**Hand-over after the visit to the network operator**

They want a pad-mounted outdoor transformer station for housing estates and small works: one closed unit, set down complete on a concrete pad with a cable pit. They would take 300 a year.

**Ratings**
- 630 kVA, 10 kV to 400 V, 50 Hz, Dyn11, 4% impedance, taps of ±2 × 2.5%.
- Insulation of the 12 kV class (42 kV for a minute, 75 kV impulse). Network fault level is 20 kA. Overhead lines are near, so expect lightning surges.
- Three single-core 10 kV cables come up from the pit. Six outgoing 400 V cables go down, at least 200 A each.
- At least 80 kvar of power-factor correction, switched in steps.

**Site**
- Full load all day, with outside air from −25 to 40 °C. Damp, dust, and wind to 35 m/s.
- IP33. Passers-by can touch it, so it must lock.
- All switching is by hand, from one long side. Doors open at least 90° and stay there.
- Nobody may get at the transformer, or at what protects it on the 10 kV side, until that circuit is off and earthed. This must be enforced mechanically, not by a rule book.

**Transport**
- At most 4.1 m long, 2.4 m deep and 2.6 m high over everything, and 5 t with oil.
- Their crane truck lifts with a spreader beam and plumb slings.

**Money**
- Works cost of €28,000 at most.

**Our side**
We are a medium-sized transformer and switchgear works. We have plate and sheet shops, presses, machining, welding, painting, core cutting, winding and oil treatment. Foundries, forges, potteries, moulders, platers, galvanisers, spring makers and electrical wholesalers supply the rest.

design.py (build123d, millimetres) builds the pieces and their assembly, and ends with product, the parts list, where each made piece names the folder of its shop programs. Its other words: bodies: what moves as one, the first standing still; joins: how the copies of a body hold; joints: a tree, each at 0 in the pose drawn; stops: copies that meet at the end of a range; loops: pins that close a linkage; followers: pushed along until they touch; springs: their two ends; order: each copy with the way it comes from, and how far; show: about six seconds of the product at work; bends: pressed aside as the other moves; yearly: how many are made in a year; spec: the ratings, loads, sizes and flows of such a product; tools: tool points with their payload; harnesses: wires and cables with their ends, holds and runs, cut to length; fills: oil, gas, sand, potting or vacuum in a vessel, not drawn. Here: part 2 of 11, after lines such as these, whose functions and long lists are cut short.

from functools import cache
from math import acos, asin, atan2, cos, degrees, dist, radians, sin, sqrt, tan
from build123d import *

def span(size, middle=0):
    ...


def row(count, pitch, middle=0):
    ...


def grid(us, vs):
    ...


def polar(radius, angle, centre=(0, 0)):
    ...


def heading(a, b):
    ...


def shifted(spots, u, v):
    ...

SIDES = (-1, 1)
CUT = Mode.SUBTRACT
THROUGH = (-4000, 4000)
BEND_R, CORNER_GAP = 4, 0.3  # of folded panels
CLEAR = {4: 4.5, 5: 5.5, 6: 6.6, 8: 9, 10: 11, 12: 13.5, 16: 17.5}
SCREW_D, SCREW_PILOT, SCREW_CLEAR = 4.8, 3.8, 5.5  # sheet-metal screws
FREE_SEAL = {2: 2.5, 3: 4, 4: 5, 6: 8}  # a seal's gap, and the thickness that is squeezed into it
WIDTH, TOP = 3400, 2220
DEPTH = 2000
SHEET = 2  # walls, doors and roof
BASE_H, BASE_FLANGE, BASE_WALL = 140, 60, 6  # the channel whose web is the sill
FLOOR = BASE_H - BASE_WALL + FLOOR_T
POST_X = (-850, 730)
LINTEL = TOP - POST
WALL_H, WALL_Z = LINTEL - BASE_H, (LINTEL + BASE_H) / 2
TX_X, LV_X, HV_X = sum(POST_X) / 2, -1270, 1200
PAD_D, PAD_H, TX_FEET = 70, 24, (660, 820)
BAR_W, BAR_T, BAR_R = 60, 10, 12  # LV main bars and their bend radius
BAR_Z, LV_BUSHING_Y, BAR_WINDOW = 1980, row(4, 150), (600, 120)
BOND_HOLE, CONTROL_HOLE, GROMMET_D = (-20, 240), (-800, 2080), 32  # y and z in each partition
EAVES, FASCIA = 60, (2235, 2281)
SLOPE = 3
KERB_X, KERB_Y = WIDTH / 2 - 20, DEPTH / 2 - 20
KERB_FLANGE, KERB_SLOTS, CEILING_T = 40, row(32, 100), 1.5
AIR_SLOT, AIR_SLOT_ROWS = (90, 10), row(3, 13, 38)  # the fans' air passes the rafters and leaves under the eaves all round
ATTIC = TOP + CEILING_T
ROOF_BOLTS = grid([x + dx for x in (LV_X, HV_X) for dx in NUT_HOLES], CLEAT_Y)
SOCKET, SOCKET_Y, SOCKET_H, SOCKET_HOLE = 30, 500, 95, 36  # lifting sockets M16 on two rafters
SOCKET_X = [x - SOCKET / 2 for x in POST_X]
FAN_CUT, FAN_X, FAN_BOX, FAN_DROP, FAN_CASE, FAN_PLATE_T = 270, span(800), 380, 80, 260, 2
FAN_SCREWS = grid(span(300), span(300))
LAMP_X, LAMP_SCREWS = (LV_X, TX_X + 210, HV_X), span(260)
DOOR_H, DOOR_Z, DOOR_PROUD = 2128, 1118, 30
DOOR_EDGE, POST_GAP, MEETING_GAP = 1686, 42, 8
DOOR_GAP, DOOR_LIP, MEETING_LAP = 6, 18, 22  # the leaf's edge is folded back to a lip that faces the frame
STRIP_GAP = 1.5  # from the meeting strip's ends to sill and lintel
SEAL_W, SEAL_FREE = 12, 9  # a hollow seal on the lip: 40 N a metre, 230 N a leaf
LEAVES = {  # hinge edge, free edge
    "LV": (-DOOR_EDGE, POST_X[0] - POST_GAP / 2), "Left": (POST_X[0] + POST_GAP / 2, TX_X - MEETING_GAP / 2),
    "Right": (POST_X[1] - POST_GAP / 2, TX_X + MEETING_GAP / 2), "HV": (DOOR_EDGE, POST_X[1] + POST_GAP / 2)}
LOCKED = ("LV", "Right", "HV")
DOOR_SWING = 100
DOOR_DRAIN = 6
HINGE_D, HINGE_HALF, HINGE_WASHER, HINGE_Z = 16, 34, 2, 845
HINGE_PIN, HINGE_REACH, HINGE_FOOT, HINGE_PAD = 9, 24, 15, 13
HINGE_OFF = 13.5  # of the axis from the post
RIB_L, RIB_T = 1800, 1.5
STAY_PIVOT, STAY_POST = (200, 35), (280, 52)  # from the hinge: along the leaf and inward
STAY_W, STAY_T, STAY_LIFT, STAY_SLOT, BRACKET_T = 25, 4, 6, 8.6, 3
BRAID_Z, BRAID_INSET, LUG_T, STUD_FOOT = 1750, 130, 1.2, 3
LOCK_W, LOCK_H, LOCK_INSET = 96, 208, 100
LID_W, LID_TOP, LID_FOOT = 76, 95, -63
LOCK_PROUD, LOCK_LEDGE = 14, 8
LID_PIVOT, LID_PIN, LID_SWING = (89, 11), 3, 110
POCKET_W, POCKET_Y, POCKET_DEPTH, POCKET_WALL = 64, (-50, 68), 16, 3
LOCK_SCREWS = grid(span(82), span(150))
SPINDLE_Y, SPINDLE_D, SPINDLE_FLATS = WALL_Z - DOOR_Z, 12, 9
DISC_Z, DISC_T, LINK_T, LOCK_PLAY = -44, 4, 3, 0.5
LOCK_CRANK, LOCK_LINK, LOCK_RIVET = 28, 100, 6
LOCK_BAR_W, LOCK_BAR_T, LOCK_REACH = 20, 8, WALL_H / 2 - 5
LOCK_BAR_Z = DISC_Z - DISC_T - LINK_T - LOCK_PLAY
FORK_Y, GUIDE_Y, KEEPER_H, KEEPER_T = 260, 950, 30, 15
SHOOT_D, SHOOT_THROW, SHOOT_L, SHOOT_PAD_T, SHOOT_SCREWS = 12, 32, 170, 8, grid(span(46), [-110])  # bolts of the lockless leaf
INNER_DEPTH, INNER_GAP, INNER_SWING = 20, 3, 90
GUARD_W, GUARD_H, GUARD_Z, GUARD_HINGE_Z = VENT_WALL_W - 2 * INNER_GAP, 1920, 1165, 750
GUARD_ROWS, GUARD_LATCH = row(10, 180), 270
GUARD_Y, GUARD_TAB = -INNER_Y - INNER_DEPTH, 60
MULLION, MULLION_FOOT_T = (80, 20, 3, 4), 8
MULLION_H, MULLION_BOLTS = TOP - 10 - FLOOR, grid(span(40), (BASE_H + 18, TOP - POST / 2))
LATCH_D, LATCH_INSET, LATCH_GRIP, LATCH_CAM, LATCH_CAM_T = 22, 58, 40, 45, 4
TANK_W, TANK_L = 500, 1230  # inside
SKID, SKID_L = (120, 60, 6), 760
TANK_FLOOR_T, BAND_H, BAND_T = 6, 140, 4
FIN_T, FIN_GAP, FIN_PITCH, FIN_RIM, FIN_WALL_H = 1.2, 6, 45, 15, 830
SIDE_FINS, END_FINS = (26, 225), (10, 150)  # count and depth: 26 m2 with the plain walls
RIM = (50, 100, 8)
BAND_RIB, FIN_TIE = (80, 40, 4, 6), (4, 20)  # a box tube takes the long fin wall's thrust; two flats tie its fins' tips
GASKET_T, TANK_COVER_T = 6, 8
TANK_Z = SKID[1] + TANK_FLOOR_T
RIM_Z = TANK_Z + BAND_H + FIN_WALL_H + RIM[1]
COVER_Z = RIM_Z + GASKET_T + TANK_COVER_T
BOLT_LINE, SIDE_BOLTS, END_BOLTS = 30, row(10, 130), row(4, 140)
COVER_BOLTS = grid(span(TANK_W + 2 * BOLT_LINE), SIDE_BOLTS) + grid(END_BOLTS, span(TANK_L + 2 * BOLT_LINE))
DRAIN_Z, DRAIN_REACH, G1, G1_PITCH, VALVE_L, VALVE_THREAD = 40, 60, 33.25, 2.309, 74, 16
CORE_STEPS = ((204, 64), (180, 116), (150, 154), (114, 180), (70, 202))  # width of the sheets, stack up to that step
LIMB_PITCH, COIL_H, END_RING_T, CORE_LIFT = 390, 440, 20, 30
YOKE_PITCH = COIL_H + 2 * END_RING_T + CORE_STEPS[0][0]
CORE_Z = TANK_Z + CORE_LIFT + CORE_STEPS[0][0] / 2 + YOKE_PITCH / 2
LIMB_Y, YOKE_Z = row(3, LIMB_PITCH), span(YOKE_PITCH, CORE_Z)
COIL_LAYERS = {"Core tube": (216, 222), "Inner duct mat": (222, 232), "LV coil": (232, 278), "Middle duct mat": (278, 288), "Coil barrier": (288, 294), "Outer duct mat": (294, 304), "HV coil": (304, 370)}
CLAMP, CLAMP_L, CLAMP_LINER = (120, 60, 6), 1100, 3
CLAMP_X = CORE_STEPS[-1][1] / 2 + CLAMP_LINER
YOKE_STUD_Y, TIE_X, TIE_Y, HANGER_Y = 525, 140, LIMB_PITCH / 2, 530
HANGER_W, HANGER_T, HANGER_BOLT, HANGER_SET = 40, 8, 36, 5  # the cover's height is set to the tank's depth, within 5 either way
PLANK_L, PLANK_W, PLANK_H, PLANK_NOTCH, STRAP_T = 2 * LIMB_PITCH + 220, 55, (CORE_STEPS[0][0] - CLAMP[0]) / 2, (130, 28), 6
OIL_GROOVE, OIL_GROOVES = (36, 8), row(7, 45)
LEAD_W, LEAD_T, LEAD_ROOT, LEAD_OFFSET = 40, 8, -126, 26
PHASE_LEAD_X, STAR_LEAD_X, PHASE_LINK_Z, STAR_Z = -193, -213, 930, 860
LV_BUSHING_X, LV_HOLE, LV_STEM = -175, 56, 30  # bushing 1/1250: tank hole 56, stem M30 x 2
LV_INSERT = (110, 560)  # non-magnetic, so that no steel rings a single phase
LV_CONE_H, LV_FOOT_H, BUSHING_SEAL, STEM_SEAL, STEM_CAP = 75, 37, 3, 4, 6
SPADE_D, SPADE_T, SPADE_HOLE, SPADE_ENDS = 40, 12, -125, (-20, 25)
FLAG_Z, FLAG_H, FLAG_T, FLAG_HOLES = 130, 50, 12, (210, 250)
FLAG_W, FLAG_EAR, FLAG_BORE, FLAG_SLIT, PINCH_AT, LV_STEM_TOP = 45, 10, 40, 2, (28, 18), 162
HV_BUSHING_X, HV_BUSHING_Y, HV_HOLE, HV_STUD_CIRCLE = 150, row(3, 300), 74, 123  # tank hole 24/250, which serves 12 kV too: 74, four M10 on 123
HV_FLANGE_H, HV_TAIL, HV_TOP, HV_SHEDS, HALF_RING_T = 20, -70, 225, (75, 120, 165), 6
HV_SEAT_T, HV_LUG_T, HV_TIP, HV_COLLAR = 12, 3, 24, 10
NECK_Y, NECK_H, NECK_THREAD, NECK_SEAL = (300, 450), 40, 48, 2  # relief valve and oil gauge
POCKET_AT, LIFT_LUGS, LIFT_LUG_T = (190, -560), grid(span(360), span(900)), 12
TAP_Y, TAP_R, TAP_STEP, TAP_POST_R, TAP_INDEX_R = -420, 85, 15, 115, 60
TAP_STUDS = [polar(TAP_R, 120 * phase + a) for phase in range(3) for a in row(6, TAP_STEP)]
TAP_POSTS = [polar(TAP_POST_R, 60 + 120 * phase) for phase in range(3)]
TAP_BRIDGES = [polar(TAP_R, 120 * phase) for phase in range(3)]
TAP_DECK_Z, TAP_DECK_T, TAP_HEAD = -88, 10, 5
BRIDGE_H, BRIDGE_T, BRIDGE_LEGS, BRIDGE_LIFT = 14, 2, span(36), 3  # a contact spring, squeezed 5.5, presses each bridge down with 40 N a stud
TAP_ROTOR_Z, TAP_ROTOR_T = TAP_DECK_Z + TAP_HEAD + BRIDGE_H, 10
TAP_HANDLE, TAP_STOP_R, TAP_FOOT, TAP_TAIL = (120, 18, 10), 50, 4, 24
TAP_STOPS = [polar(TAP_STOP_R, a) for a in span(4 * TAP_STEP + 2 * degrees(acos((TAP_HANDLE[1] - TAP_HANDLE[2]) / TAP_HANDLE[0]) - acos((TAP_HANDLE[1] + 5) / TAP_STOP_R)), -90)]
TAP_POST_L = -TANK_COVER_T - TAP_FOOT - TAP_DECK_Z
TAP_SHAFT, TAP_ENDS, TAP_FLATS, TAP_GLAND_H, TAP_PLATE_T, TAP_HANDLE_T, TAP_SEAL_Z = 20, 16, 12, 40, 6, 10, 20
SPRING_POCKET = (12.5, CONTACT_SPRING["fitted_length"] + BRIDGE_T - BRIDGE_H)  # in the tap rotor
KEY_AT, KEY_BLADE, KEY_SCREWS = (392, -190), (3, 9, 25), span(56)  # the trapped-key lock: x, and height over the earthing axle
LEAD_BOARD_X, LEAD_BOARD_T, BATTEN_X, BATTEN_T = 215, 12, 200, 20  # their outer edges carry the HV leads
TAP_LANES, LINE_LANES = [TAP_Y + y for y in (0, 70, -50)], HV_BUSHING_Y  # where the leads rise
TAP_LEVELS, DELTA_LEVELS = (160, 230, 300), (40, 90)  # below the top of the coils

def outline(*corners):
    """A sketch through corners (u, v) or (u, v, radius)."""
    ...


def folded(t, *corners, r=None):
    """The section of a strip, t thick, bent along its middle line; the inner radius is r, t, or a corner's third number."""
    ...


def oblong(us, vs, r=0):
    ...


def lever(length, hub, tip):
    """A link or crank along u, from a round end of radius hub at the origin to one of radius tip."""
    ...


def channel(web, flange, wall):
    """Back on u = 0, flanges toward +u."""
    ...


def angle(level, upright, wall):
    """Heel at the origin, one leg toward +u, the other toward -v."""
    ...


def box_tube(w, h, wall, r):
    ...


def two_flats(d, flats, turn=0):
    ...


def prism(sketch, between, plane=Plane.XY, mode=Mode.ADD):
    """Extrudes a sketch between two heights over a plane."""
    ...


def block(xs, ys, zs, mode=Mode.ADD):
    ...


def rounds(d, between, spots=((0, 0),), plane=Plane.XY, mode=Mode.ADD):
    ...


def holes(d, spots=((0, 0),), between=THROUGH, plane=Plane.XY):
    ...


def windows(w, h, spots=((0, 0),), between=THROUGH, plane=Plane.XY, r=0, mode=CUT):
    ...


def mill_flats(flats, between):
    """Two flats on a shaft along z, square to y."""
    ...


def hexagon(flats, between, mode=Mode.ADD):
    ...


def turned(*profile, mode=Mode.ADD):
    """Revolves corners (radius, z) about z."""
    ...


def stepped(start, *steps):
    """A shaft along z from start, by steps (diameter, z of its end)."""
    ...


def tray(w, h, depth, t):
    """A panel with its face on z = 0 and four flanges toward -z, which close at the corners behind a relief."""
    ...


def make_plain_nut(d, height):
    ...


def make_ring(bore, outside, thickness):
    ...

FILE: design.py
def make_stiffener():
    t, crown, brim, height = RIB_T, 20, 38, 20
    with BuildPart() as rib:
        prism(folded(t, (-brim, -t / 2), (-crown, -t / 2), (-crown, -height), (crown, -height), (crown, -t / 2), (brim, -t / 2), r=BEND_R), span(RIB_L), Plane.XZ)
    return rib.part


def make_room_lamp():
    with BuildPart() as lamp:
        block(span(280), span(36), (0, 4))
        prism(outline((-18, 4), (18, 4), (18, 34, 14), (-18, 34, 14)), span(236), Plane.YZ)
        holes(SCREW_CLEAR, grid(LAMP_SCREWS, [0]))
    return lamp.part


# ======== Roof; heights count from the top of the ceiling

def roof_line(y, under=SHEET):
    """The height of the roof at y, so far under its outer face."""
    return FASCIA[1] - ATTIC + (DEPTH / 2 + EAVES - abs(y)) * tan(radians(SLOPE)) - under / cos(radians(SLOPE))


def roof_sheet(side):
    edge, soffit, ridge = SHEET / 2 - DEPTH / 2 - EAVES, FASCIA[0] - ATTIC + SHEET / 2, -SHEET / 2 * sin(radians(SLOPE))
    with BuildPart() as sheet:
        prism(folded(SHEET, (-DEPTH / 2, soffit), (edge, soffit), (edge, roof_line(edge, SHEET / 2)), (ridge, roof_line(ridge, SHEET / 2)), r=BEND_R), span(WIDTH + 2 * EAVES), Plane.YZ)
        windows(SOCKET + 0.2, SOCKET + 0.2, [(-side * x, 0) for x in SOCKET_X], span(20), Plane(Pos(0, -SOCKET_Y, roof_line(SOCKET_Y, SHEET / 2)) * Rot(SLOPE, 0, 0)))
        if side > 0:
            windows(*AIR_SLOT, grid(KERB_SLOTS, row(3, 13, -DEPTH / 2 - 25)), span(2 * SHEET, soffit))
    return sheet.part


def make_front_roof_sheet():
    return roof_sheet(-1)


def make_rear_roof_sheet():
    return roof_sheet(1)


def gabled(reach, foot, flange, flange_reach, notch):
    """A web on x = 0 that follows the roof, with a flange toward +x at its foot."""
    prism(outline((-reach, foot + notch, SHEET), (reach, foot + notch, SHEET), (reach, roof_line(reach), BEND_R), (0, roof_line(0)), (-reach, roof_line(reach), BEND_R)), (0, SHEET), Plane.YZ)
    prism(folded(SHEET, (SHEET / 2, foot + notch), (SHEET / 2, foot + SHEET / 2), (flange, foot + SHEET / 2)), span(2 * flange_reach), Plane.XZ)


def make_gable():
    with BuildPart() as gable:
        gabled(DEPTH / 2 + EAVES - SHEET, FASCIA[0] - ATTIC, EAVES, DEPTH / 2 - 0.5, 2.25 * SHEET)
    return gable.part


def make_rafter():
    with BuildPart() as rafter:
        gabled(KERB_Y - SHEET, 0, KERB_FLANGE, KERB_Y - KERB_FLANGE - 1, 2.25 * SHEET)
        windows(*AIR_SLOT, grid([y for y in row(19, 100) if abs(y) != SOCKET_Y], AIR_SLOT_ROWS), plane=Plane.YZ)
    return rafter.part


def make_roof_kerb():
    with BuildPart() as kerb:
        prism(folded(SHEET, (SHEET / 2, roof_line(KERB_Y)), (SHEET / 2, SHEET / 2), (KERB_FLANGE, SHEET / 2)), span(2 * KERB_X), Plane.YZ)
        windows(*AIR_SLOT, grid(KERB_SLOTS, AIR_SLOT_ROWS), plane=Plane.XZ)  # air outlets behind the fascia
    return kerb.part


def end_ceiling(xs, bolts):
    with BuildPart() as ceiling:
        block(xs, span(2 * KERB_Y), (-CEILING_T, 0))
        holes(CLEAR[10], bolts)
        windows(120, 2.4, grid(row(2, 130), row(12, 8)))  # the room breathes into the roof
    return ceiling.part


def make_lv_ceiling():
    return end_ceiling((-KERB_X - LV_X, POST_X[0] + KERB_FLANGE / 2 - LV_X), shifted(ROOF_BOLTS[:4], -LV_X, 0))


def make_hv_ceiling():
    return end_ceiling((POST_X[1] + KERB_FLANGE / 2 - HV_X, KERB_X - HV_X), shifted(ROOF_BOLTS[4:], -HV_X, 0))


def make_middle_ceiling():
    with BuildPart() as ceiling:
        block(span(POST_X[1] - POST_X[0], KERB_FLANGE / 2), span(2 * KERB_Y), (-CEILING_T, 0))
        windows(FAN_BOX - 20, FAN_BOX - 20, grid(FAN_X, [0]), r=10)
    return ceiling.part


def make_roof_socket():
    with BuildPart() as socket:
        block(span(SOCKET), span(SOCKET), (0, SOCKET_H))
        holes(16, between=(SOCKET_H - SOCKET_HOLE, SOCKET_H))
    return socket.part


def make_fan_box():
    with BuildPart() as box:
        tray(FAN_BOX, FAN_BOX, FAN_DROP, CEILING_T)
        holes(FAN_CUT)
        holes(SCREW_PILOT, FAN_SCREWS)
        holes(GROMMET_D, [(0, -FAN_DROP / 2)], (-FAN_BOX, 0), Plane.XZ)
    return box.part


def make_roof_fan():
    plate, back, wheel, guard = 340, 75, 254, 3
    with BuildPart() as fan:
        prism(oblong(span(plate), span(plate), 10), (0, FAN_PLATE_T))
        rounds(FAN_CASE, (-back, 0))
        holes(wheel)
        rounds(92, (-back, FAN_PLATE_T))  # motor
        for turn in (45, 135):  # the guard's spokes and rings carry it
            prism(Rot(0, 0, turn) * oblong(span(FAN_CASE + 30), span(6)), (FAN_PLATE_T, FAN_PLATE_T + guard))
        for r in row(7, 11, 88):
            turned(*[(r + dr, FAN_PLATE_T + z) for dr, z in ((-1, 0), (1, 0), (1, guard), (-1, guard))])
        for k in range(5):  # blades
            with Locations(Rot(0, 0, 72 * k) * Pos(80, 0, -back / 2) * Rot(30, 0, 0)):
                Box(84, 50, 1.5)
        holes(SCREW_CLEAR, FAN_SCREWS)
    return fan.part


# ======== Doors

def leaf_width(leaf):
    return abs(LEAVES[leaf][1] - LEAVES[leaf][0])


def hand(leaf):
    """1 for a leaf that is hinged at its left, -1 at its right."""
    return 1 if LEAVES[leaf][1] > LEAVES[leaf][0] else -1


def lock_x(leaf):
    return hand(leaf) * (leaf_width(leaf) / 2 - LOCK_INSET)


def door(leaf):
    depth, bend = DOOR_PROUD - DOOR_GAP, SHEET + BEND_R
    with BuildPart() as skin:
        tray(leaf_width(leaf), DOOR_H, depth - bend, SHEET)
        for size, length, plane in ((leaf_width(leaf), DOOR_H - 2 * (SHEET + CORNER_GAP), Plane.XZ), (DOOR_H, leaf_width(leaf) - 2 * DOOR_LIP - SHEET, Plane.YZ)):
            for s in SIDES:
                edge, lip = s * (size - SHEET) / 2, SHEET / 2 - depth
                prism(folded(SHEET, (edge, bend + 1 - depth), (edge, lip), (s * (size / 2 - DOOR_LIP), lip), r=BEND_R), span(length), plane)
        for sx, sy in grid(SIDES, SIDES):  # top and bottom are folded last, between the side lips; the corners are welded shut
            x, ys = leaf_width(leaf) / 2, (sy * (DOOR_H / 2 - bend), sy * DOOR_H / 2)
            block((sx * (x - DOOR_LIP - SHEET), sx * (x - bend)), ys, (-bend - 1, 0), CUT)
            block((sx * (x - DOOR_LIP), sx * (x - bend)), ys, (-SHEET, 0))
        holes(DOOR_DRAIN, grid(span(leaf_width(leaf) - 120), [-depth / 2]), (0, DOOR_H), Plane.XZ)  # drains in the lower edge
        if leaf in LOCKED:
            margin = 2 * POCKET_WALL + 0.6
            windows(POCKET_W + margin, POCKET_Y[1] - POCKET_Y[0] + margin, [(lock_x(leaf), sum(POCKET_Y) / 2)])
            holes(CLEAR[6], shifted(LOCK_SCREWS, lock_x(leaf), 0))
    return skin.part


def make_lv_door():
    return door("LV")


def make_left_door():
    return door("Left")


def make_right_door():
    return door("Right")


def make_hv_door():
    return door("HV")


def door_seal(leaf):
    """The shut leaf squeezes it by a third between its lip and the frame."""
    w, h = leaf_width(leaf) - 2 * (DOOR_LIP - SEAL_W), DOOR_H - 2 * (DOOR_LIP - SEAL_W)
    with BuildPart() as seal:
        block(span(w), span(h), (DOOR_GAP - SEAL_FREE, DOOR_GAP))
        block((SEAL_W - w / 2, w / 2 - SEAL_W * (leaf in LOCKED)), span(h - 2 * SEAL_W), THROUGH, CUT)  # open where the meeting strip lies
    return seal.part


def make_lv_door_seal():
    return door_seal("LV")


def make_left_door_seal():
    return door_seal("Left")


def make_right_door_seal():
    return door_seal("Right")


def make_hv_door_seal():
    return door_seal("HV")


def make_meeting_strip():
    """On the lockless leaf; the other leaf shuts on it and traps it."""
    web, foot, back = -MEETING_LAP - 6, -1.5 * SHEET, -DOOR_PROUD - SHEET / 2
    with BuildPart() as strip:
        prism(folded(SHEET, (web - 20, foot), (web, foot), (web, back), (MEETING_GAP + MEETING_LAP, back)), span(WALL_H - 2 * STRIP_GAP), Plane.XZ)
    return strip.part


def hinge_half(d, between, pad):
    """A knuckle along y, with a pad toward -z to weld on."""
    rounds(d, [-y for y in between], plane=Plane.XZ)
    block(span(HINGE_PAD), between, (-pad, 0))


def make_hinge_pin():
    with BuildPart() as half:
        hinge_half(HINGE_FOOT, (-HINGE_WASHER / 2 - HINGE_HALF, -HINGE_WASHER / 2), HINGE_OFF)
        rounds(HINGE_FOOT - 1, span(HINGE_WASHER), plane=Plane.XZ)
        rounds(HINGE_PIN - 0.2, (-HINGE_WASHER / 2 - HINGE_REACH, 0), plane=Plane.XZ)
        chamfer(half.edges().sort_by(Axis.Y)[-1], 1)
    return half.part


def make_hinge_socket():
    with BuildPart() as half:
        hinge_half(HINGE_D, (HINGE_WASHER / 2, HINGE_WASHER / 2 + HINGE_HALF), HINGE_D / 2)
        holes(HINGE_PIN, between=(-HINGE_REACH - 3, 0), plane=Plane.XZ)
    return half.part


def make_earth_stud():
    with BuildPart() as stud:
        stepped(0, (28, STUD_FOOT), (4.6, STUD_FOOT + 1.5), (6, STUD_FOOT + 14))
    return stud.part


def stay_reach(swing):
    """From the stay's pivot to its post, with the leaf opened so far."""
    return dist(polar(dist(STAY_PIVOT, (0, 0)), heading((0, 0), STAY_PIVOT) - swing), STAY_POST)


def make_door_stay():
    with BuildPart() as stay:
        prism(lever(stay_reach(DOOR_SWING) + 3, STAY_W / 2, STAY_W / 2), (0, STAY_T))
        holes(8.3)
        prism(oblong((stay_reach(0) - 8, stay_reach(DOOR_SWING) + 4), span(STAY_SLOT), STAY_SLOT / 2), THROUGH, mode=CUT)
    return stay.part


def door_bracket(width, reach):
    """An angle on the inside of a leaf: its foot rises from y = 0, its shelf reaches in."""
    foot = -SHEET - BRACKET_T / 2
    prism(folded(BRACKET_T, (30, foot), (BRACKET_T / 2, foot), (BRACKET_T / 2, -reach)), span(width), Plane.YZ)


def make_stay_bracket():
    pivot = DOOR_PROUD - HINGE_OFF + STAY_PIVOT[1]
    with BuildPart() as bracket:
        door_bracket(40, pivot + 14)
        holes(8.5, [(0, -pivot)], plane=Plane.XZ)
    return bracket.part


def make_stay_post():
    with BuildPart() as stud:
        stepped(0, (22, STAY_LIFT), (8, STAY_LIFT + 20))
    return stud.part


def make_lock_seat():
    pocket_h, pocket_at = POCKET_Y[1] - POCKET_Y[0], [(0, sum(POCKET_Y) / 2)]
    with BuildPart() as seat:
        prism(oblong(span(LOCK_W), span(LOCK_H), 2), (0, LOCK_PROUD))
        chamfer(seat.edges().group_by(Axis.Z)[-1], 1)
        block(span(LOCK_W), (-LOCK_H / 2, LID_FOOT - 1), (LOCK_PROUD - 2, LOCK_PROUD), CUT)  # the apron lies lower than the rim
        block(span(LID_W + 2), (LID_FOOT - 1, LID_TOP + 1), (LOCK_LEDGE, LOCK_PROUD), CUT)
        holes(13, [LID_PIVOT], span(LID_W + 2), Plane.YZ)
        rounds(LID_PIN, span(LID_W + 2), [LID_PIVOT], Plane.YZ)
        prism(outline((LID_FOOT + 3, 2), (LID_FOOT + 3, LOCK_PROUD), (-96, LOCK_PROUD), (-96, LOCK_PROUD - 2.5), (LID_FOOT - 4, 2)), span(43), Plane.YZ, CUT)  # finger scoop
        windows(POCKET_W + 2 * POCKET_WALL, pocket_h + 2 * POCKET_WALL, pocket_at, (-POCKET_DEPTH - POCKET_WALL, 0), r=4, mode=Mode.ADD)
        rounds(24, (DISC_Z + 0.2, -POCKET_DEPTH), [(0, SPINDLE_Y)])
        windows(POCKET_W, pocket_h, pocket_at, (-POCKET_DEPTH, LOCK_PROUD), r=3)
        block((5, 10), (SPINDLE_Y - 29, SPINDLE_Y - 5), (-POCKET_DEPTH, 5))  # padlock eye, and the handle's stop both ways
        holes(8, [(SPINDLE_Y - 20, -3)], (4, 11), Plane.YZ)
        holes(19, [(0, SPINDLE_Y)], (-POCKET_DEPTH, 4.5 - POCKET_DEPTH))
        holes(SPINDLE_D + 0.2, [(0, SPINDLE_Y)], (DISC_Z, -POCKET_DEPTH))
        holes(6, LOCK_SCREWS, (0, 7))
    return seat.part


def make_lock_cover():
    face, bulge = LOCK_PROUD - 2, LOCK_PROUD + 5
    with BuildPart() as lid:
        prism(outline((LID_PIVOT[0], face - 2.5), (LID_PIVOT[0], face - 0.5), (81, face - 0.5), (79, face), (-31, face), (-51, bulge), (LID_FOOT, bulge, 2), (LID_FOOT, LOCK_LEDGE), (LID_FOOT + 3, LOCK_LEDGE),
                      (LID_FOOT + 3, bulge - 2.5), (-51, bulge - 2.5), (-31, face - 2.5)), span(LID_W), Plane.YZ)
        for x in span(LID_W - 2):  # cheeks of the finger lip
            prism(outline((-31, LOCK_LEDGE), (-31, face - 1), (-51, bulge - 1), (LID_FOOT + 1, bulge - 1), (LID_FOOT + 1, LOCK_LEDGE)), span(2, x), Plane.YZ)
        rounds(2 * (LID_TOP - LID_PIVOT[0]) - 1, span(LID_W), [LID_PIVOT], Plane.YZ)
        holes(LID_PIN + 0.2, [LID_PIVOT], plane=Plane.YZ)
    return lid.part


def make_lock_handle():
    with BuildPart() as handle:
        stepped(DISC_Z - DISC_T + 0.3, (SPINDLE_D, -POCKET_DEPTH), (18, 4 - POCKET_DEPTH))
        prism(oblong(span(58), (4 - POCKET_DEPTH, 6), 4), span(10), Plane.YZ)
        holes(8, [(-20, -3)], plane=Plane.YZ)  # padlock
        mill_flats(SPINDLE_FLATS, (DISC_Z - DISC_T + 0.3, DISC_Z))
        holes(6, between=(DISC_Z - DISC_T, DISC_Z + 10))
    return handle.part


def make_lock_disc():
    with BuildPart() as disc:
        rounds(2 * LOCK_CRANK + 22, (-DISC_T, 0))
        prism(two_flats(SPINDLE_D + 0.2, SPINDLE_FLATS + 0.2), THROUGH, mode=CUT)
        holes(LOCK_RIVET + 0.2, grid([0], span(2 * LOCK_CRANK)))
    return disc.part


def make_lock_link():
    with BuildPart() as link:
        prism(lever(LOCK_LINK, 10, 10), (-LINK_T, 0))
        holes(LOCK_RIVET + 0.3, [(0, 0), (LOCK_LINK, 0)])
    return link.part


def make_lock_bar():
    with BuildPart() as bar:
        prism(oblong((-10, LOCK_REACH - LOCK_CRANK - LOCK_LINK), span(LOCK_BAR_W), 4), (-LOCK_BAR_T, 0))
        holes(LOCK_RIVET + 0.2)
    return bar.part


def make_bar_guide():
    with BuildPart() as guide:
        door_bracket(36, LOCK_BAR_T + 8 - LOCK_BAR_Z)
        windows(LOCK_BAR_W + 0.6, LOCK_BAR_T + 0.6, [(0, LOCK_BAR_Z - LOCK_BAR_T / 2)], plane=Plane.XZ)
    return guide.part


def make_bar_fork():
    with BuildPart() as fork:
        door_bracket(36, LOCK_BAR_T + 4 - LOCK_BAR_Z)
        block(span(LOCK_BAR_W + 0.6), span(20), (LOCK_BAR_Z - 20, LOCK_BAR_Z + 0.3), CUT)
    return fork.part


def make_lock_keeper():
    """Its ramp draws the leaf onto the seal."""
    with BuildPart() as keeper:
        prism(outline((0, 0), (0, 16), (-KEEPER_H, 16), (-KEEPER_H, 6), (18 - KEEPER_H, 0)), span(KEEPER_T), Plane.YZ)
    return keeper.part


def make_shoot_bolt_case():
    """Two eyes on a foot; the origin is on the bolt's axis, at its tip when shot."""
    t, near = 4, -50
    far, foot = near - SHOOT_THROW - 50 - t, SHOOT_D / 2 - LOCK_BAR_Z - SHEET - SHOOT_PAD_T - t / 2
    with BuildPart() as case:
        prism(folded(t, (near, -10), (near, foot), (far, foot), (far, -10)), span(30), Plane.YZ)
        block(span(64), (far + 2 * t, near - 2 * t), span(t, foot))
        holes(CLEAR[6], SHOOT_SCREWS)
        holes(SHOOT_D + 0.3, plane=Plane.XZ)
    return case.part


def make_shoot_bolt_pad():
    with BuildPart() as pad:
        prism(oblong(span(70), (-125, -55), 4), (-SHOOT_PAD_T, 0))
        holes(6, SHOOT_SCREWS)
    return pad.part


def make_shoot_bolt():
    with BuildPart() as bolt:
        rounds(SHOOT_D, (0, SHOOT_L), plane=Plane.XZ)
        chamfer(bolt.edges().filter_by(GeomType.CIRCLE), 2)
        rounds(18, (52, 102), plane=Plane.XZ)  # sleeve with the detent
        rounds(10, (-45, 0), [(-77, 0)], Plane.YZ)
    return bolt.part


# ======== Guards and latches

def latch_hole(u, v):
    prism(Pos(u, v) * two_flats(LATCH_D + 0.4, LATCH_D - 1.7), THROUGH, mode=CUT)


def mesh_guard(side):
    """A tab stands up under the lintel, so that the shut guard can't be lifted off its hinges."""
    bend = SHEET + BEND_R
    tab, root = side * (bend + 10 + GUARD_TAB / 2 - GUARD_W / 2), GUARD_H / 2 - bend
    with BuildPart() as guard:
        tray(GUARD_W, GUARD_H, INNER_DEPTH, SHEET)
        block((side * (SHEET - GUARD_W / 2), tab + side * (GUARD_TAB / 2 + SHEET)), (root, GUARD_H / 2), (-INNER_DEPTH, 0), CUT)
        prism(oblong(span(GUARD_TAB, tab), (root - bend, LINTEL - GUARD_Z - INNER_GAP), BEND_R), (-SHEET, 0))
        windows(11, 170, grid(row(38, 16), [y for y in GUARD_ROWS if y != GUARD_LATCH]))  # too narrow for a finger
        latch_hole(side * (LATCH_INSET - GUARD_W / 2), GUARD_LATCH)
    return guard.part


def make_left_guard():
    return mesh_guard(-1)


def make_right_guard():
    return mesh_guard(1)


def make_mullion_foot():
    with BuildPart() as foot:
        block(span(MULLION[0]), (-MULLION_FOOT_T, 0), (0, 32))
        holes(6, shifted(MULLION_BOLTS[::2], 0, -BASE_H), plane=Plane.XZ)
    return foot.part


def make_guard_mullion():
    with BuildPart() as member:
        prism(box_tube(*MULLION), (0, MULLION_H))
        holes(CLEAR[6], shifted(MULLION_BOLTS, 0, -FLOOR), plane=Plane.XZ)
        holes(11, shifted(MULLION_BOLTS, 0, -FLOOR), (-MULLION[1], 0), Plane.XZ)  # the screws' heads pass the rear wall
    return member.part


def make_latch_case():
    with BuildPart() as case:
        turned((0, 0), (14, 0), (14, 2), (12, 4), (0, 4))
        prism(two_flats(LATCH_D, LATCH_D - 2), (0.2 - LATCH_GRIP, 0))
        holes(SPINDLE_D + 0.2)
    return case.part


def make_guard_lock():
    return make_latch_case()


def make_board_lock():
    return make_latch_case()


def latch_spindle(head):
    """What turns in a latch case; its flats drive the cam."""
    stepped(0.3 - LATCH_GRIP - LATCH_CAM_T, (SPINDLE_D, 4), (22, head))
    mill_flats(SPINDLE_FLATS, (0.3 - LATCH_GRIP - LATCH_CAM_T, -LATCH_GRIP))
    holes(6, between=(-LATCH_GRIP - LATCH_CAM_T, 10 - LATCH_GRIP))


def make_latch_knob():
    with BuildPart() as knob:
        latch_spindle(10)
        prism(oblong(span(40), (10, 24), 4), span(8), Plane.YZ)
    return knob.part


def make_guard_lock_barrel():
    """Turns only with the earthing switch's key, and keeps that key until the guard is locked again."""
    with BuildPart() as barrel:
        latch_spindle(14)
        windows(KEY_BLADE[0] + 0.2, KEY_BLADE[1] + 0.2, between=(14 - KEY_BLADE[2], 14))
    return barrel.part


def make_board_lock_insert():
    """For a square socket key 8."""
    with BuildPart() as spindle:
        latch_spindle(14)
        holes(16, between=(6, 14))
        block(span(8), span(8), (6, 13))
    return spindle.part


def make_latch_nut():
    return make_plain_nut(LATCH_D, 5)


def make_latch_cam():
    with BuildPart() as cam:
        prism(lever(LATCH_CAM - 9, 12, 9), (-LATCH_CAM_T, 0))
        prism(two_flats(SPINDLE_D + 0.2, SPINDLE_FLATS + 0.2), THROUGH, mode=CUT)
    return cam.part


# ======== Transformer tank

def make_skid():
    with BuildPart() as skid:
        prism(Rot(0, 0, 90) * channel(*SKID), span(SKID_L), Plane.YZ)
        holes(CLEAR[16] + 1.5, grid(span(TX_FEET[0]), [0]))
    return skid.part


def make_tank_floor():
    with BuildPart() as floor:
        prism(oblong(span(TANK_W + 30), span(TANK_L + 30), 8), (-TANK_FLOOR_T, 0))
    return floor.part


def tank_band(length, drain=False):
    with BuildPart() as band:
        block(span(length), (0, BAND_T), (0, BAND_H))
        if drain:
            holes(25, [(0, DRAIN_Z)], plane=Plane.XZ)
    return band.part


def make_side_band():
    return tank_band(TANK_L)


def make_rear_band():
    return tank_band(TANK_W + 2 * BAND_T)


def make_front_band():
    return tank_band(TANK_W + 2 * BAND_T, drain=True)


def fin_wall(length, count, depth):
    """Hollow fins toward +y, which flex as the oil swells."""
    fins = row(count, FIN_PITCH)
    with BuildPart() as wall:
        block(span(length), (0, FIN_T), (0, FIN_WALL_H))
        windows(FIN_GAP + 2 * FIN_T, depth, grid(fins, [FIN_T + depth / 2]), (FIN_RIM, FIN_WALL_H - FIN_RIM), mode=Mode.ADD)
        windows(FIN_GAP, depth, grid(fins, [depth / 2]), (FIN_RIM + FIN_T, FIN_WALL_H - FIN_RIM - FIN_T))
    return wall.part


def make_side_fin_wall():
    return fin_wall(TANK_L, *SIDE_FINS)


def make_end_fin_wall():
    return fin_wall(TANK_W + 2 * BAND_T, *END_FINS)


def make_band_rib():
    with BuildPart() as rib:
        prism(box_tube(*BAND_RIB), span(TANK_L), Plane.YZ)
    return rib.part


def make_fin_tie():
    with BuildPart() as bar:
        block(span(SIDE_FINS[0] * FIN_PITCH - 20), (0, FIN_TIE[0]), span(FIN_TIE[1]))
    return bar.part


def tank_rim(length, bolts):
    with BuildPart() as rim:
        prism(angle(*RIM), span(length + 2 * RIM[0]), Plane.YZ)
        for s in SIDES:
            prism(outline((s * length / 2, 0), (s * (length / 2 + 100), 0), (s * (length / 2 + 100), 100)), THROUGH, mode=CUT)
        holes(10, grid(bolts, [BOLT_LINE]))
    return rim.part


def make_side_rim():
    return tank_rim(TANK_L, SIDE_BOLTS)


def make_end_rim():
    return tank_rim(TANK_W, END_BOLTS)


def gasket_stop(length):
    with BuildPart() as bar:
        block(span(length + 60), (RIM[0] - 10, RIM[0] - 4), (0, GASKET_T))
    return bar.part


def make_gasket_stop():
    return gasket_stop(TANK_W)


def make_long_gasket_stop():
    return gasket_stop(TANK_L)


def make_tank_gasket():
    with BuildPart() as gasket:
        prism(oblong(span(TANK_W + 46), span(TANK_L + 46), 22), (0, FREE_SEAL[GASKET_T]))
        windows(TANK_W + 4, TANK_L + 4, r=4)
    return gasket.part


def make_drain_nipple():
    with BuildPart() as nipple:
        stepped(0, (45, DRAIN_REACH - VALVE_THREAD), (30, DRAIN_REACH - VALVE_THREAD + 3), (G1, DRAIN_REACH - 1))
        holes(25)
    return nipple.part


def make_drain_valve():
    with BuildPart() as body:
        rounds(42, span(VALVE_L - 30))
        for s in SIDES:
            hexagon(40, (s * (VALVE_L / 2 - 15), s * VALVE_L / 2))
            holes(G1, between=(s * (VALVE_L / 2 - VALVE_THREAD), s * VALVE_L / 2))
        rounds(20, (-42, 0), plane=Plane.XZ)
        holes(25)
        Sphere(17.6, mode=CUT)
        holes(10.1, between=(-42, 0), plane=Plane.XZ)
    return body.part


def make_drain_lever():
    """Ball, stem and lever, shut."""
    with BuildPart() as ball:
        Sphere(17.5, rotation=(0, 90, 180))
        rounds(10, (-48, 0), plane=Plane.XZ)
        prism(lever(100, 10, 8), (-46, -42.1), Plane.XZ)
        holes(25, plane=Plane.YZ)
    return ball.part


def make_drain_plug():
    with BuildPart() as plug:
        rounds(G1, (-14, 0))
        hexagon(36, (0, 10))
    return plug.part


def hv_studs():
    return [polar(HV_STUD_CIRCLE / 2, 45 + 90 * k) for k in range(4)]


def make_tank_cover():
    with BuildPart() as cover:
        prism(oblong(span(TANK_W + 2 * RIM[0] + 10), span(TANK_L + 2 * RIM[0] + 10), 10), (-TANK_COVER_T, 0))
        holes(CLEAR[10] + 1, COVER_BOLTS)
        windows(*LV_INSERT, [(LV_BUSHING_X, 0)], r=20)
        holes(HV_HOLE, grid([HV_BUSHING_X], HV_BUSHING_Y))
        holes(40, grid([0], NECK_Y))
        holes(30.2, [(0, TAP_Y)])
        holes(20.2, [POCKET_AT])
    return cover.part


def make_cover_insert():
    with BuildPart() as plate:
        prism(oblong(*map(span, LV_INSERT), 20), (-TANK_COVER_T, 0))
        holes(LV_HOLE, grid([0], LV_BUSHING_Y))
    return plate.part


def make_lifting_lug():
    with BuildPart() as lug:
        prism(outline((-45, 0), (45, 0), (35, 85, 30), (-35, 85, 30)), span(LIFT_LUG_T), Plane.YZ)
        holes(36, [(0, 48)], plane=Plane.YZ)
    return lug.part


def make_filler_neck():
    return make_ring(NECK_THREAD, 65, NECK_H)


def make_neck_seal():
    return make_ring(NECK_THREAD + 0.5, 64, FREE_SEAL[NECK_SEAL])


def make_relief_valve():
    with BuildPart() as valve:
        turned((0, -20), (NECK_THREAD / 2, -20), (NECK_THREAD / 2, 25), (42, 25), (42, 70, 10), (0, 70))
        hexagon(65, (0, 14))
        holes(30, between=(-20, 20))
    return valve.part


def make_oil_gauge():
    with BuildPart() as gauge:
        stepped(-20, (NECK_THREAD, 14), (60, 130), (68, 180), (50, 195))
        hexagon(65, (0, 14))
        holes(38, between=(-20, 125))
        windows(26, 34, [(0, 155)], (29, 40), Plane.XZ, 4)  # the float's flag shows here
    return gauge.part


def make_thermometer_pocket():
    with BuildPart() as pocket:
        stepped(-100, (20, 0), (30, 25))
        holes(11, between=(-92, 25))
        holes(16, between=(5, 25))
    return pocket.part


def make_thermometer():
    with BuildPart() as dial:
        stepped(-110, (8, -14), (16, 30))
        hexagon(24, (0, 10))
        rounds(80, span(24), [(0, 66)], Plane.XZ)
        holes(72, [(0, 66)], (10, 12), Plane.XZ)
    return dial.part


# ======== Core, coils and leads

def stacked(sheet):
    """Five packets of mitred sheets; sheet gives the corners for half a width."""
    with BuildPart() as stack:
        for width, depth in CORE_STEPS:
            prism(outline(*sheet(width / 2)), span(depth), Plane.YZ)
    return stack.part


def make_core_yoke():
    return stacked(lambda w: [(-LIMB_PITCH - w, w), (LIMB_PITCH + w, w), (LIMB_PITCH - w, -w), (w, -w), (0, 0), (-w, -w), (w - LIMB_PITCH, -w)])


def make_outer_limb():
    return stacked(lambda w: [(w, -YOKE_PITCH / 2 - w), (w, YOKE_PITCH / 2 + w), (-w, YOKE_PITCH / 2 - w), (-w, w - YOKE_PITCH / 2)])


def make_middle_limb():
    return stacked(lambda w: [(s * u, s * (YOKE_PITCH / 2 - abs(u))) for s in SIDES for u in (w, 0, -w)])


def coil_layer(name):
    return make_ring(*COIL_LAYERS[name], COIL_H)


def make_core_tube():
    return coil_layer("Core tube")


def make_lv_coil():
    return coil_layer("LV coil")


def make_coil_barrier():
    return coil_layer("Coil barrier")


def make_hv_coil():
    return coil_layer("HV coil")


def duct_mat(name):
    """Pressboard strips on a paper back; the oil rises between them."""
    bore, outside = COIL_LAYERS[name]
    with BuildPart() as mat:
        with BuildSketch():
            with PolarLocations(outside / 2, 16):
                Rectangle(outside - bore, 10)
            Circle(outside / 2, mode=Mode.INTERSECT)
            Circle(bore / 2 + 0.5)
            Circle(bore / 2, mode=CUT)
        extrude(amount=COIL_H)
    return mat.part


def make_inner_duct_mat():
    return duct_mat("Inner duct mat")


def make_middle_duct_mat():
    return duct_mat("Middle duct mat")


def make_outer_duct_mat():
    return duct_mat("Outer duct mat")


def make_end_ring():
    with BuildPart() as ring:
        rounds(COIL_LAYERS["HV coil"][1], (0, END_RING_T))
        holes(COIL_LAYERS["Core tube"][0])
        for a in OIL_GROOVES:  # toward the coils
            prism(Rot(0, 0, a) * oblong((0, LIMB_PITCH / 2), span(OIL_GROOVE[0])), (0, OIL_GROOVE[1]), mode=CUT)
        block((-LIMB_PITCH, 0), span(2 * LEAD_OFFSET + LEAD_W + 14), (0, END_RING_T), CUT)  # open at the leads
    return ring.part


def make_pressure_plank():
    """Between clamp and end rings; the leads and the oil pass through its notches."""
    with BuildPart() as plank:
        block((0, PLANK_W), span(PLANK_L), (0, PLANK_H))
        windows(2 * PLANK_W, PLANK_NOTCH[0], grid([0], LIMB_Y), (0, PLANK_NOTCH[1]))
        holes(CLEAR[12], grid([TIE_X - CLAMP_X], span(2 * TIE_Y)))
    return plank.part


def make_lead_board():
    """Lies in the upper clamp, threaded on the tie rods; the rising leads are tied to its edge."""
    with BuildPart() as board:
        block((CLAMP_X + CLAMP[2], LEAD_BOARD_X), span(PLANK_L), (0, LEAD_BOARD_T))
        holes(CLEAR[12], grid([TIE_X], span(2 * TIE_Y)) + grid([LEAD_BOARD_X - 19], TAP_LANES + LINE_LANES))
    return board.part


def make_lead_batten():
    """Stands between two coils, from plank to plank; the level leads are tied to its edge."""
    beyond = END_RING_T + PLANK_H
    with BuildPart() as batten:
        block((CLAMP_X + PLANK_W, BATTEN_X), (1 - COIL_H - beyond, beyond - 1), span(BATTEN_T))
        holes(6, [(BATTEN_X - 10, -below) for below in DELTA_LEVELS + TAP_LEVELS[1:]])
    return batten.part


def make_clamp_liner():
    with BuildPart() as liner:
        block((-CLAMP_LINER, 0), span(2 * LIMB_PITCH + CORE_STEPS[0][0]), span(CLAMP[0]))
    return liner.part

def make_core_clamp():
    with BuildPart() as clamp:
        prism(channel(*CLAMP), span(CLAMP_L), Plane.XZ)
        holes(CLEAR[16], grid(span(2 * YOKE_STUD_Y), [0]), plane=Plane.YZ)
        holes(CLEAR[12], grid([TIE_X - CLAMP_X], span(2 * TIE_Y)))
        holes(CLEAR[12], grid(span(2 * HANGER_Y), [HANGER_BOLT]), plane=Plane.YZ)
    return clamp.part


def make_core_foot():
    top, side = YOKE_Z[0] - CLAMP[0] / 2 - TANK_Z - STRAP_T / 2, CLAMP_X + 5
    with BuildPart() as foot:
        half = [(side, STRAP_T / 2), (side, top), (CLAMP_X + CLAMP[1], top)]
        prism(folded(STRAP_T, *[(-u, v) for u, v in half[::-1]], *half, r=8), span(60), Plane.XZ)
        holes(CLEAR[12], grid(span(2 * TIE_X), [0]))
    return foot.part


def make_foot_pad():
    with BuildPart() as pad:
        block(span(100), span(60), (0, CORE_LIFT - STRAP_T))
    return pad.part


def make_core_hanger():
    """Hangs from the cover; its slot is bolted to the upper clamp's web."""
    top, foot, w = RIM_Z + GASKET_T - YOKE_Z[1] - HANGER_BOLT, -HANGER_SET - 17, HANGER_W / 2
    with BuildPart() as hanger:
        prism(outline((-w, top), (-w, foot, 8), (w, foot, 8), (w, top)), (-HANGER_T, 0), Plane.YZ)
        windows(CLEAR[12], CLEAR[12] + 2 * HANGER_SET, plane=Plane.YZ, r=CLEAR[12] / 2)
    return hanger.part


def coil_lead(x, z):
    """From the end of the foil, out under the clamp and up to z."""
    level, top = END_RING_T + PLANK_H / 2, z + LEAD_W / 2 - CORE_Z - COIL_H / 2
    with BuildPart() as bar:
        prism(folded(LEAD_T, (LEAD_ROOT, 0), (LEAD_ROOT, level), (x, level), (x, top), r=10), span(LEAD_W), Plane.XZ)
    return bar.part


def make_phase_lead():
    return coil_lead(PHASE_LEAD_X, PHASE_LINK_Z)


def make_star_lead():
    return coil_lead(STAR_LEAD_X, STAR_Z)


def make_star_bar():
    with BuildPart() as bar:
        block(span(LEAD_T), span(2 * LIMB_PITCH + LEAD_W), span(LEAD_W))
    return bar.part


def make_star_riser():
    jog, eye = PHASE_LEAD_X + LEAD_T - STAR_LEAD_X, COVER_Z + SPADE_HOLE - STAR_Z
    with BuildPart() as bar:
        prism(folded(LEAD_T, (0, -LEAD_W / 2), (0, eye - 66), (jog, eye - 28), (jog, eye + LEAD_W / 2), r=10), span(LEAD_W), Plane.XZ)
        holes(CLEAR[12], [(0, eye)], plane=Plane.YZ)
    return bar.part


def phase_link(phase):
    """From a coil's lead along the yoke and up to its bushing's spade."""
    run, low, w = LIMB_Y[phase] + LEAD_OFFSET - LV_BUSHING_Y[phase + 1], PHASE_LINK_Z - COVER_Z - SPADE_HOLE, LEAD_W / 2
    s = w if run > 0 else -w
    with BuildPart() as bar:
        prism(outline((-s, w), (s, w), (s, low + w, 8), (run + s, low + w), (run + s, low - w), (-s, low - w, w)), span(LEAD_T), Plane.YZ)
        holes(CLEAR[12], plane=Plane.YZ)
    return bar.part


def make_phase_link_w():
    return phase_link(0)


def make_phase_link_v():
    return phase_link(1)


def make_phase_link_u():
    return phase_link(2)


# ======== Bushings; heights count from the top of the cover

def make_lv_porcelain():
    foot, top = BUSHING_SEAL, BUSHING_SEAL + LV_CONE_H
    with BuildPart() as cone:
        turned((0, -20), (LV_HOLE / 2 - 1, -20), (LV_HOLE / 2 - 1, foot), (46, foot, 2), (46, foot + 18, 4), (36, foot + 24, 4), (36, top - 32, 3), (52, top - 30, 3), (52, top - 20, 3), (34, top, 3), (0, top))
        holes(LV_STEM + 3)
    return cone.part


def make_lv_inner_porcelain():
    with BuildPart() as ring:
        turned((0, 0), (45, 0, 2), (45, 14 - LV_FOOT_H, 4), (30, -LV_FOOT_H, 3), (0, -LV_FOOT_H))
        holes(LV_HOLE + 1, between=(-12, 0))
        holes(LV_STEM + 3)
    return ring.part


def make_lv_bushing_seal():
    return make_ring(LV_HOLE - 1, 86, FREE_SEAL[BUSHING_SEAL])


def make_lv_stem():
    collar = -TANK_COVER_T - BUSHING_SEAL - LV_FOOT_H
    with BuildPart() as stem:
        stepped(SPADE_HOLE + SPADE_ENDS[0], (SPADE_D, collar - 10), (50, collar), (LV_STEM, LV_STEM_TOP))
        for s in SIDES:
            block((s * SPADE_T / 2, s * 30), span(50), [SPADE_HOLE + z for z in SPADE_ENDS], CUT)
        holes(CLEAR[12], [(0, SPADE_HOLE)], plane=Plane.YZ)
    return stem.part


def make_lv_stem_seal():
    return make_ring(LV_STEM - 0.8, 50, FREE_SEAL[STEM_SEAL])  # stretched onto the stem


def stem_cap(bore, outside):
    with BuildPart() as cap:
        turned((bore / 2, 0), (outside / 2 - 3, 0), (outside / 2 - 3, -3), (outside / 2, -3), (outside / 2, STEM_CAP, 3), (bore / 2, STEM_CAP))
    return cap.part


def make_lv_stem_cap():
    return stem_cap(LV_STEM + 0.5, 60)


def make_lv_flag():
    """Screws onto the stem and is pinched; its palm takes a bar end 60."""
    with BuildPart() as flag:
        block(span(FLAG_W), (-BAR_W / 2, BAR_W / 2 + FLAG_EAR), (0, FLAG_H))
        block(span(FLAG_T), span(BAR_W), (FLAG_H, FLAG_HOLES[1] + 20 - FLAG_Z))
        turned((0, 0), (LV_STEM / 2, 0), (LV_STEM / 2, FLAG_BORE - 0.6), (0, FLAG_BORE + 8.4), mode=CUT)
        block(span(FLAG_SLIT), THROUGH, (0, FLAG_BORE - 4), CUT)
        holes(CLEAR[12], grid([0], [z - FLAG_Z for z in FLAG_HOLES]), plane=Plane.YZ)
        holes(10, [PINCH_AT], (-FLAG_W, 0), Plane.YZ)
        holes(CLEAR[10], [PINCH_AT], (0, FLAG_W), Plane.YZ)
    return flag.part


def make_hv_porcelain():
    foot, neck, tail = BUSHING_SEAL, 36, HV_HOLE / 2 - 2
    sheds = [corner for z in HV_SHEDS for corner in ((neck, z - 8, 4), (68, z - 12, 3), (68, z - 4, 3), (neck, z + 12, 5))]
    with BuildPart() as body:
        turned((0, HV_TAIL), (tail - 6, HV_TAIL, 4), (tail, -15), (tail, foot), (55, foot, 2), (55, foot + HV_FLANGE_H, 2), (neck, foot + HV_FLANGE_H, 3), *sheds, (neck - 6, HV_TOP, 4), (0, HV_TOP))
        holes(15)
    return body.part


def make_hv_bushing_seal():
    return make_ring(HV_HOLE - 3, 106, FREE_SEAL[BUSHING_SEAL])


def make_bushing_seat():
    with BuildPart() as seat:
        rounds(HV_STUD_CIRCLE + 28, (-HV_SEAT_T, 0))
        holes(HV_HOLE)
        holes(10, hv_studs())
    return seat.part


def make_half_ring():
    with BuildPart() as ring:
        rounds(HV_STUD_CIRCLE + 28, (0, HALF_RING_T))
        holes(82)
        block(span(200), (-100, 1), (0, HALF_RING_T), CUT)
        holes(CLEAR[10], hv_studs()[:2])
    return ring.part


def make_hv_stem():
    with BuildPart() as stem:
        rounds(12, (HV_TAIL - HV_TIP, HV_TOP + 50))
    return stem.part


def make_hv_stem_collar():
    return make_ring(12.1, 28, HV_COLLAR)


def make_hv_stem_seal():
    return make_ring(11.6, 36, FREE_SEAL[STEM_SEAL])  # stretched onto the stem


def make_hv_stem_cap():
    return stem_cap(12.5, 46)


# ======== Tap switch

def make_tap_gland():
    """The contact springs hold the rotor up against its lower end; the end play lies under the handle."""
    with BuildPart() as boss:
        stepped(TAP_ROTOR_Z + TAP_ROTOR_T, (30, 0), (45, TAP_GLAND_H - TAP_PLATE_T - 2), (36, TAP_GLAND_H - 0.3))
        holes(TAP_SHAFT)
    return boss.part


def make_tap_index_plate():
    with BuildPart() as plate:
        prism(outline((-32, 32, 25), (32, 32, 25), (70, -TAP_INDEX_R - 12, 12), (-70, -TAP_INDEX_R - 12, 12)), (-TAP_PLATE_T, 0))
        holes(36.2)
        holes(6, TAP_STOPS)
        holes(6.3, [polar(TAP_INDEX_R, a) for a in row(5, TAP_STEP, -90)])
    return plate.part


def make_tap_shaft():
    low, high, d = TAP_ROTOR_Z + 0.3, TAP_GLAND_H + TAP_HANDLE_T - 0.3, TAP_SHAFT - 0.1
    with BuildPart() as shaft:
        stepped(low, (TAP_ENDS, TAP_ROTOR_Z + TAP_ROTOR_T), (d, TAP_SEAL_Z - 1.4), (16.8, TAP_SEAL_Z + 1.4), (d, TAP_GLAND_H), (TAP_ENDS, high))
        mill_flats(TAP_FLATS, (low, TAP_ROTOR_Z + TAP_ROTOR_T))
        mill_flats(TAP_FLATS, (TAP_GLAND_H, high))
        holes(8, between=(low, low + 20))
        holes(8, between=(high - 20, high))
    return shaft.part


def make_tap_o_ring():
    with BuildPart() as ring:
        Torus(9, 1)
    return ring.part


def make_tap_handle():
    with BuildPart() as handle:
        prism(Rot(0, 0, -90) * lever(*TAP_HANDLE), (0, TAP_HANDLE_T))
        prism(two_flats(TAP_ENDS + 0.2, TAP_FLATS + 0.2), THROUGH, mode=CUT)
        holes(12, [(0, -TAP_INDEX_R)])
    return handle.part


def make_index_plunger():
    with BuildPart() as body:
        rounds(12, (-TAP_HANDLE_T, 0))
        hexagon(14, (0, 14))
        holes(6.1)
    return body.part


def make_index_pin():
    with BuildPart() as pin:
        turned((0, -TAP_HANDLE_T - 7), (3, -TAP_HANDLE_T - 7, 1), (3, 14), (7, 14), (7, 24), (12.5, 27), (12.5, 34, 3), (0, 34))
    return pin.part


def make_tap_post_stud():
    with BuildPart() as stud:
        stepped(0, (36, TAP_FOOT), (6.2, TAP_FOOT + 2), (8, TAP_FOOT + 15))
    return stud.part


def make_tap_post():
    with BuildPart() as rod:
        rounds(20, (0, TAP_POST_L))
        holes(8, between=(0, 20))
        holes(8, between=(TAP_POST_L - 20, TAP_POST_L))
    return rod.part


def make_tap_deck():
    with BuildPart() as deck:
        rounds(2 * TAP_POST_R + 28, (-TAP_DECK_T, 0))
        holes(60)
        holes(8, TAP_STUDS)
        holes(CLEAR[8], TAP_POSTS)
    return deck.part


def make_tap_stud():
    with BuildPart() as stud:
        turned((0, -TAP_TAIL), (3.5, -TAP_TAIL), (3.5, -TAP_DECK_T - 1), (4.04, -TAP_DECK_T), (4.04, 0), (7, 0), (7, TAP_HEAD, 2), (0, TAP_HEAD))
        holes(4, between=(-TAP_TAIL, -13))  # the tap lead is soldered in
    return stud.part


def make_tap_rotor():
    with BuildPart() as rotor:
        prism(outline(*[(*polar(r, 120 * phase + a), 6) for phase in range(3) for r, a in ((106, -25), (106, 25), (45, 60))]), (0, TAP_ROTOR_T))
        prism(two_flats(TAP_ENDS + 0.2, TAP_FLATS + 0.2), THROUGH, mode=CUT)
        holes(8.5, [polar(y, 120 * phase + 90, spot) for phase, spot in enumerate(TAP_BRIDGES) for y in BRIDGE_LEGS])
        holes(SPRING_POCKET[0], TAP_BRIDGES, (0, SPRING_POCKET[1]))
    return rotor.part


def make_tap_bridge():
    """Lies on two studs; its legs slide in the rotor as far as their shoulders."""
    sole, top = BRIDGE_T / 2 - BRIDGE_H, TAP_ROTOR_T - 1
    with BuildPart() as contact:
        prism(folded(BRIDGE_T, (BRIDGE_LEGS[0], top), (BRIDGE_LEGS[0], sole), (BRIDGE_LEGS[1], sole), (BRIDGE_LEGS[1], top)), span(14), Plane.YZ)
        windows(4, 60, grid(span(12), [0]), (-BRIDGE_LIFT, top))
    return contact.part


# ======== HV cubicle; in its own frame x is across, y up and z out of the front

def middle(area):
    return tuple(sum(ends) / 2 for ends in area)


def extent(area):
    return tuple(b - a for a, b in area)
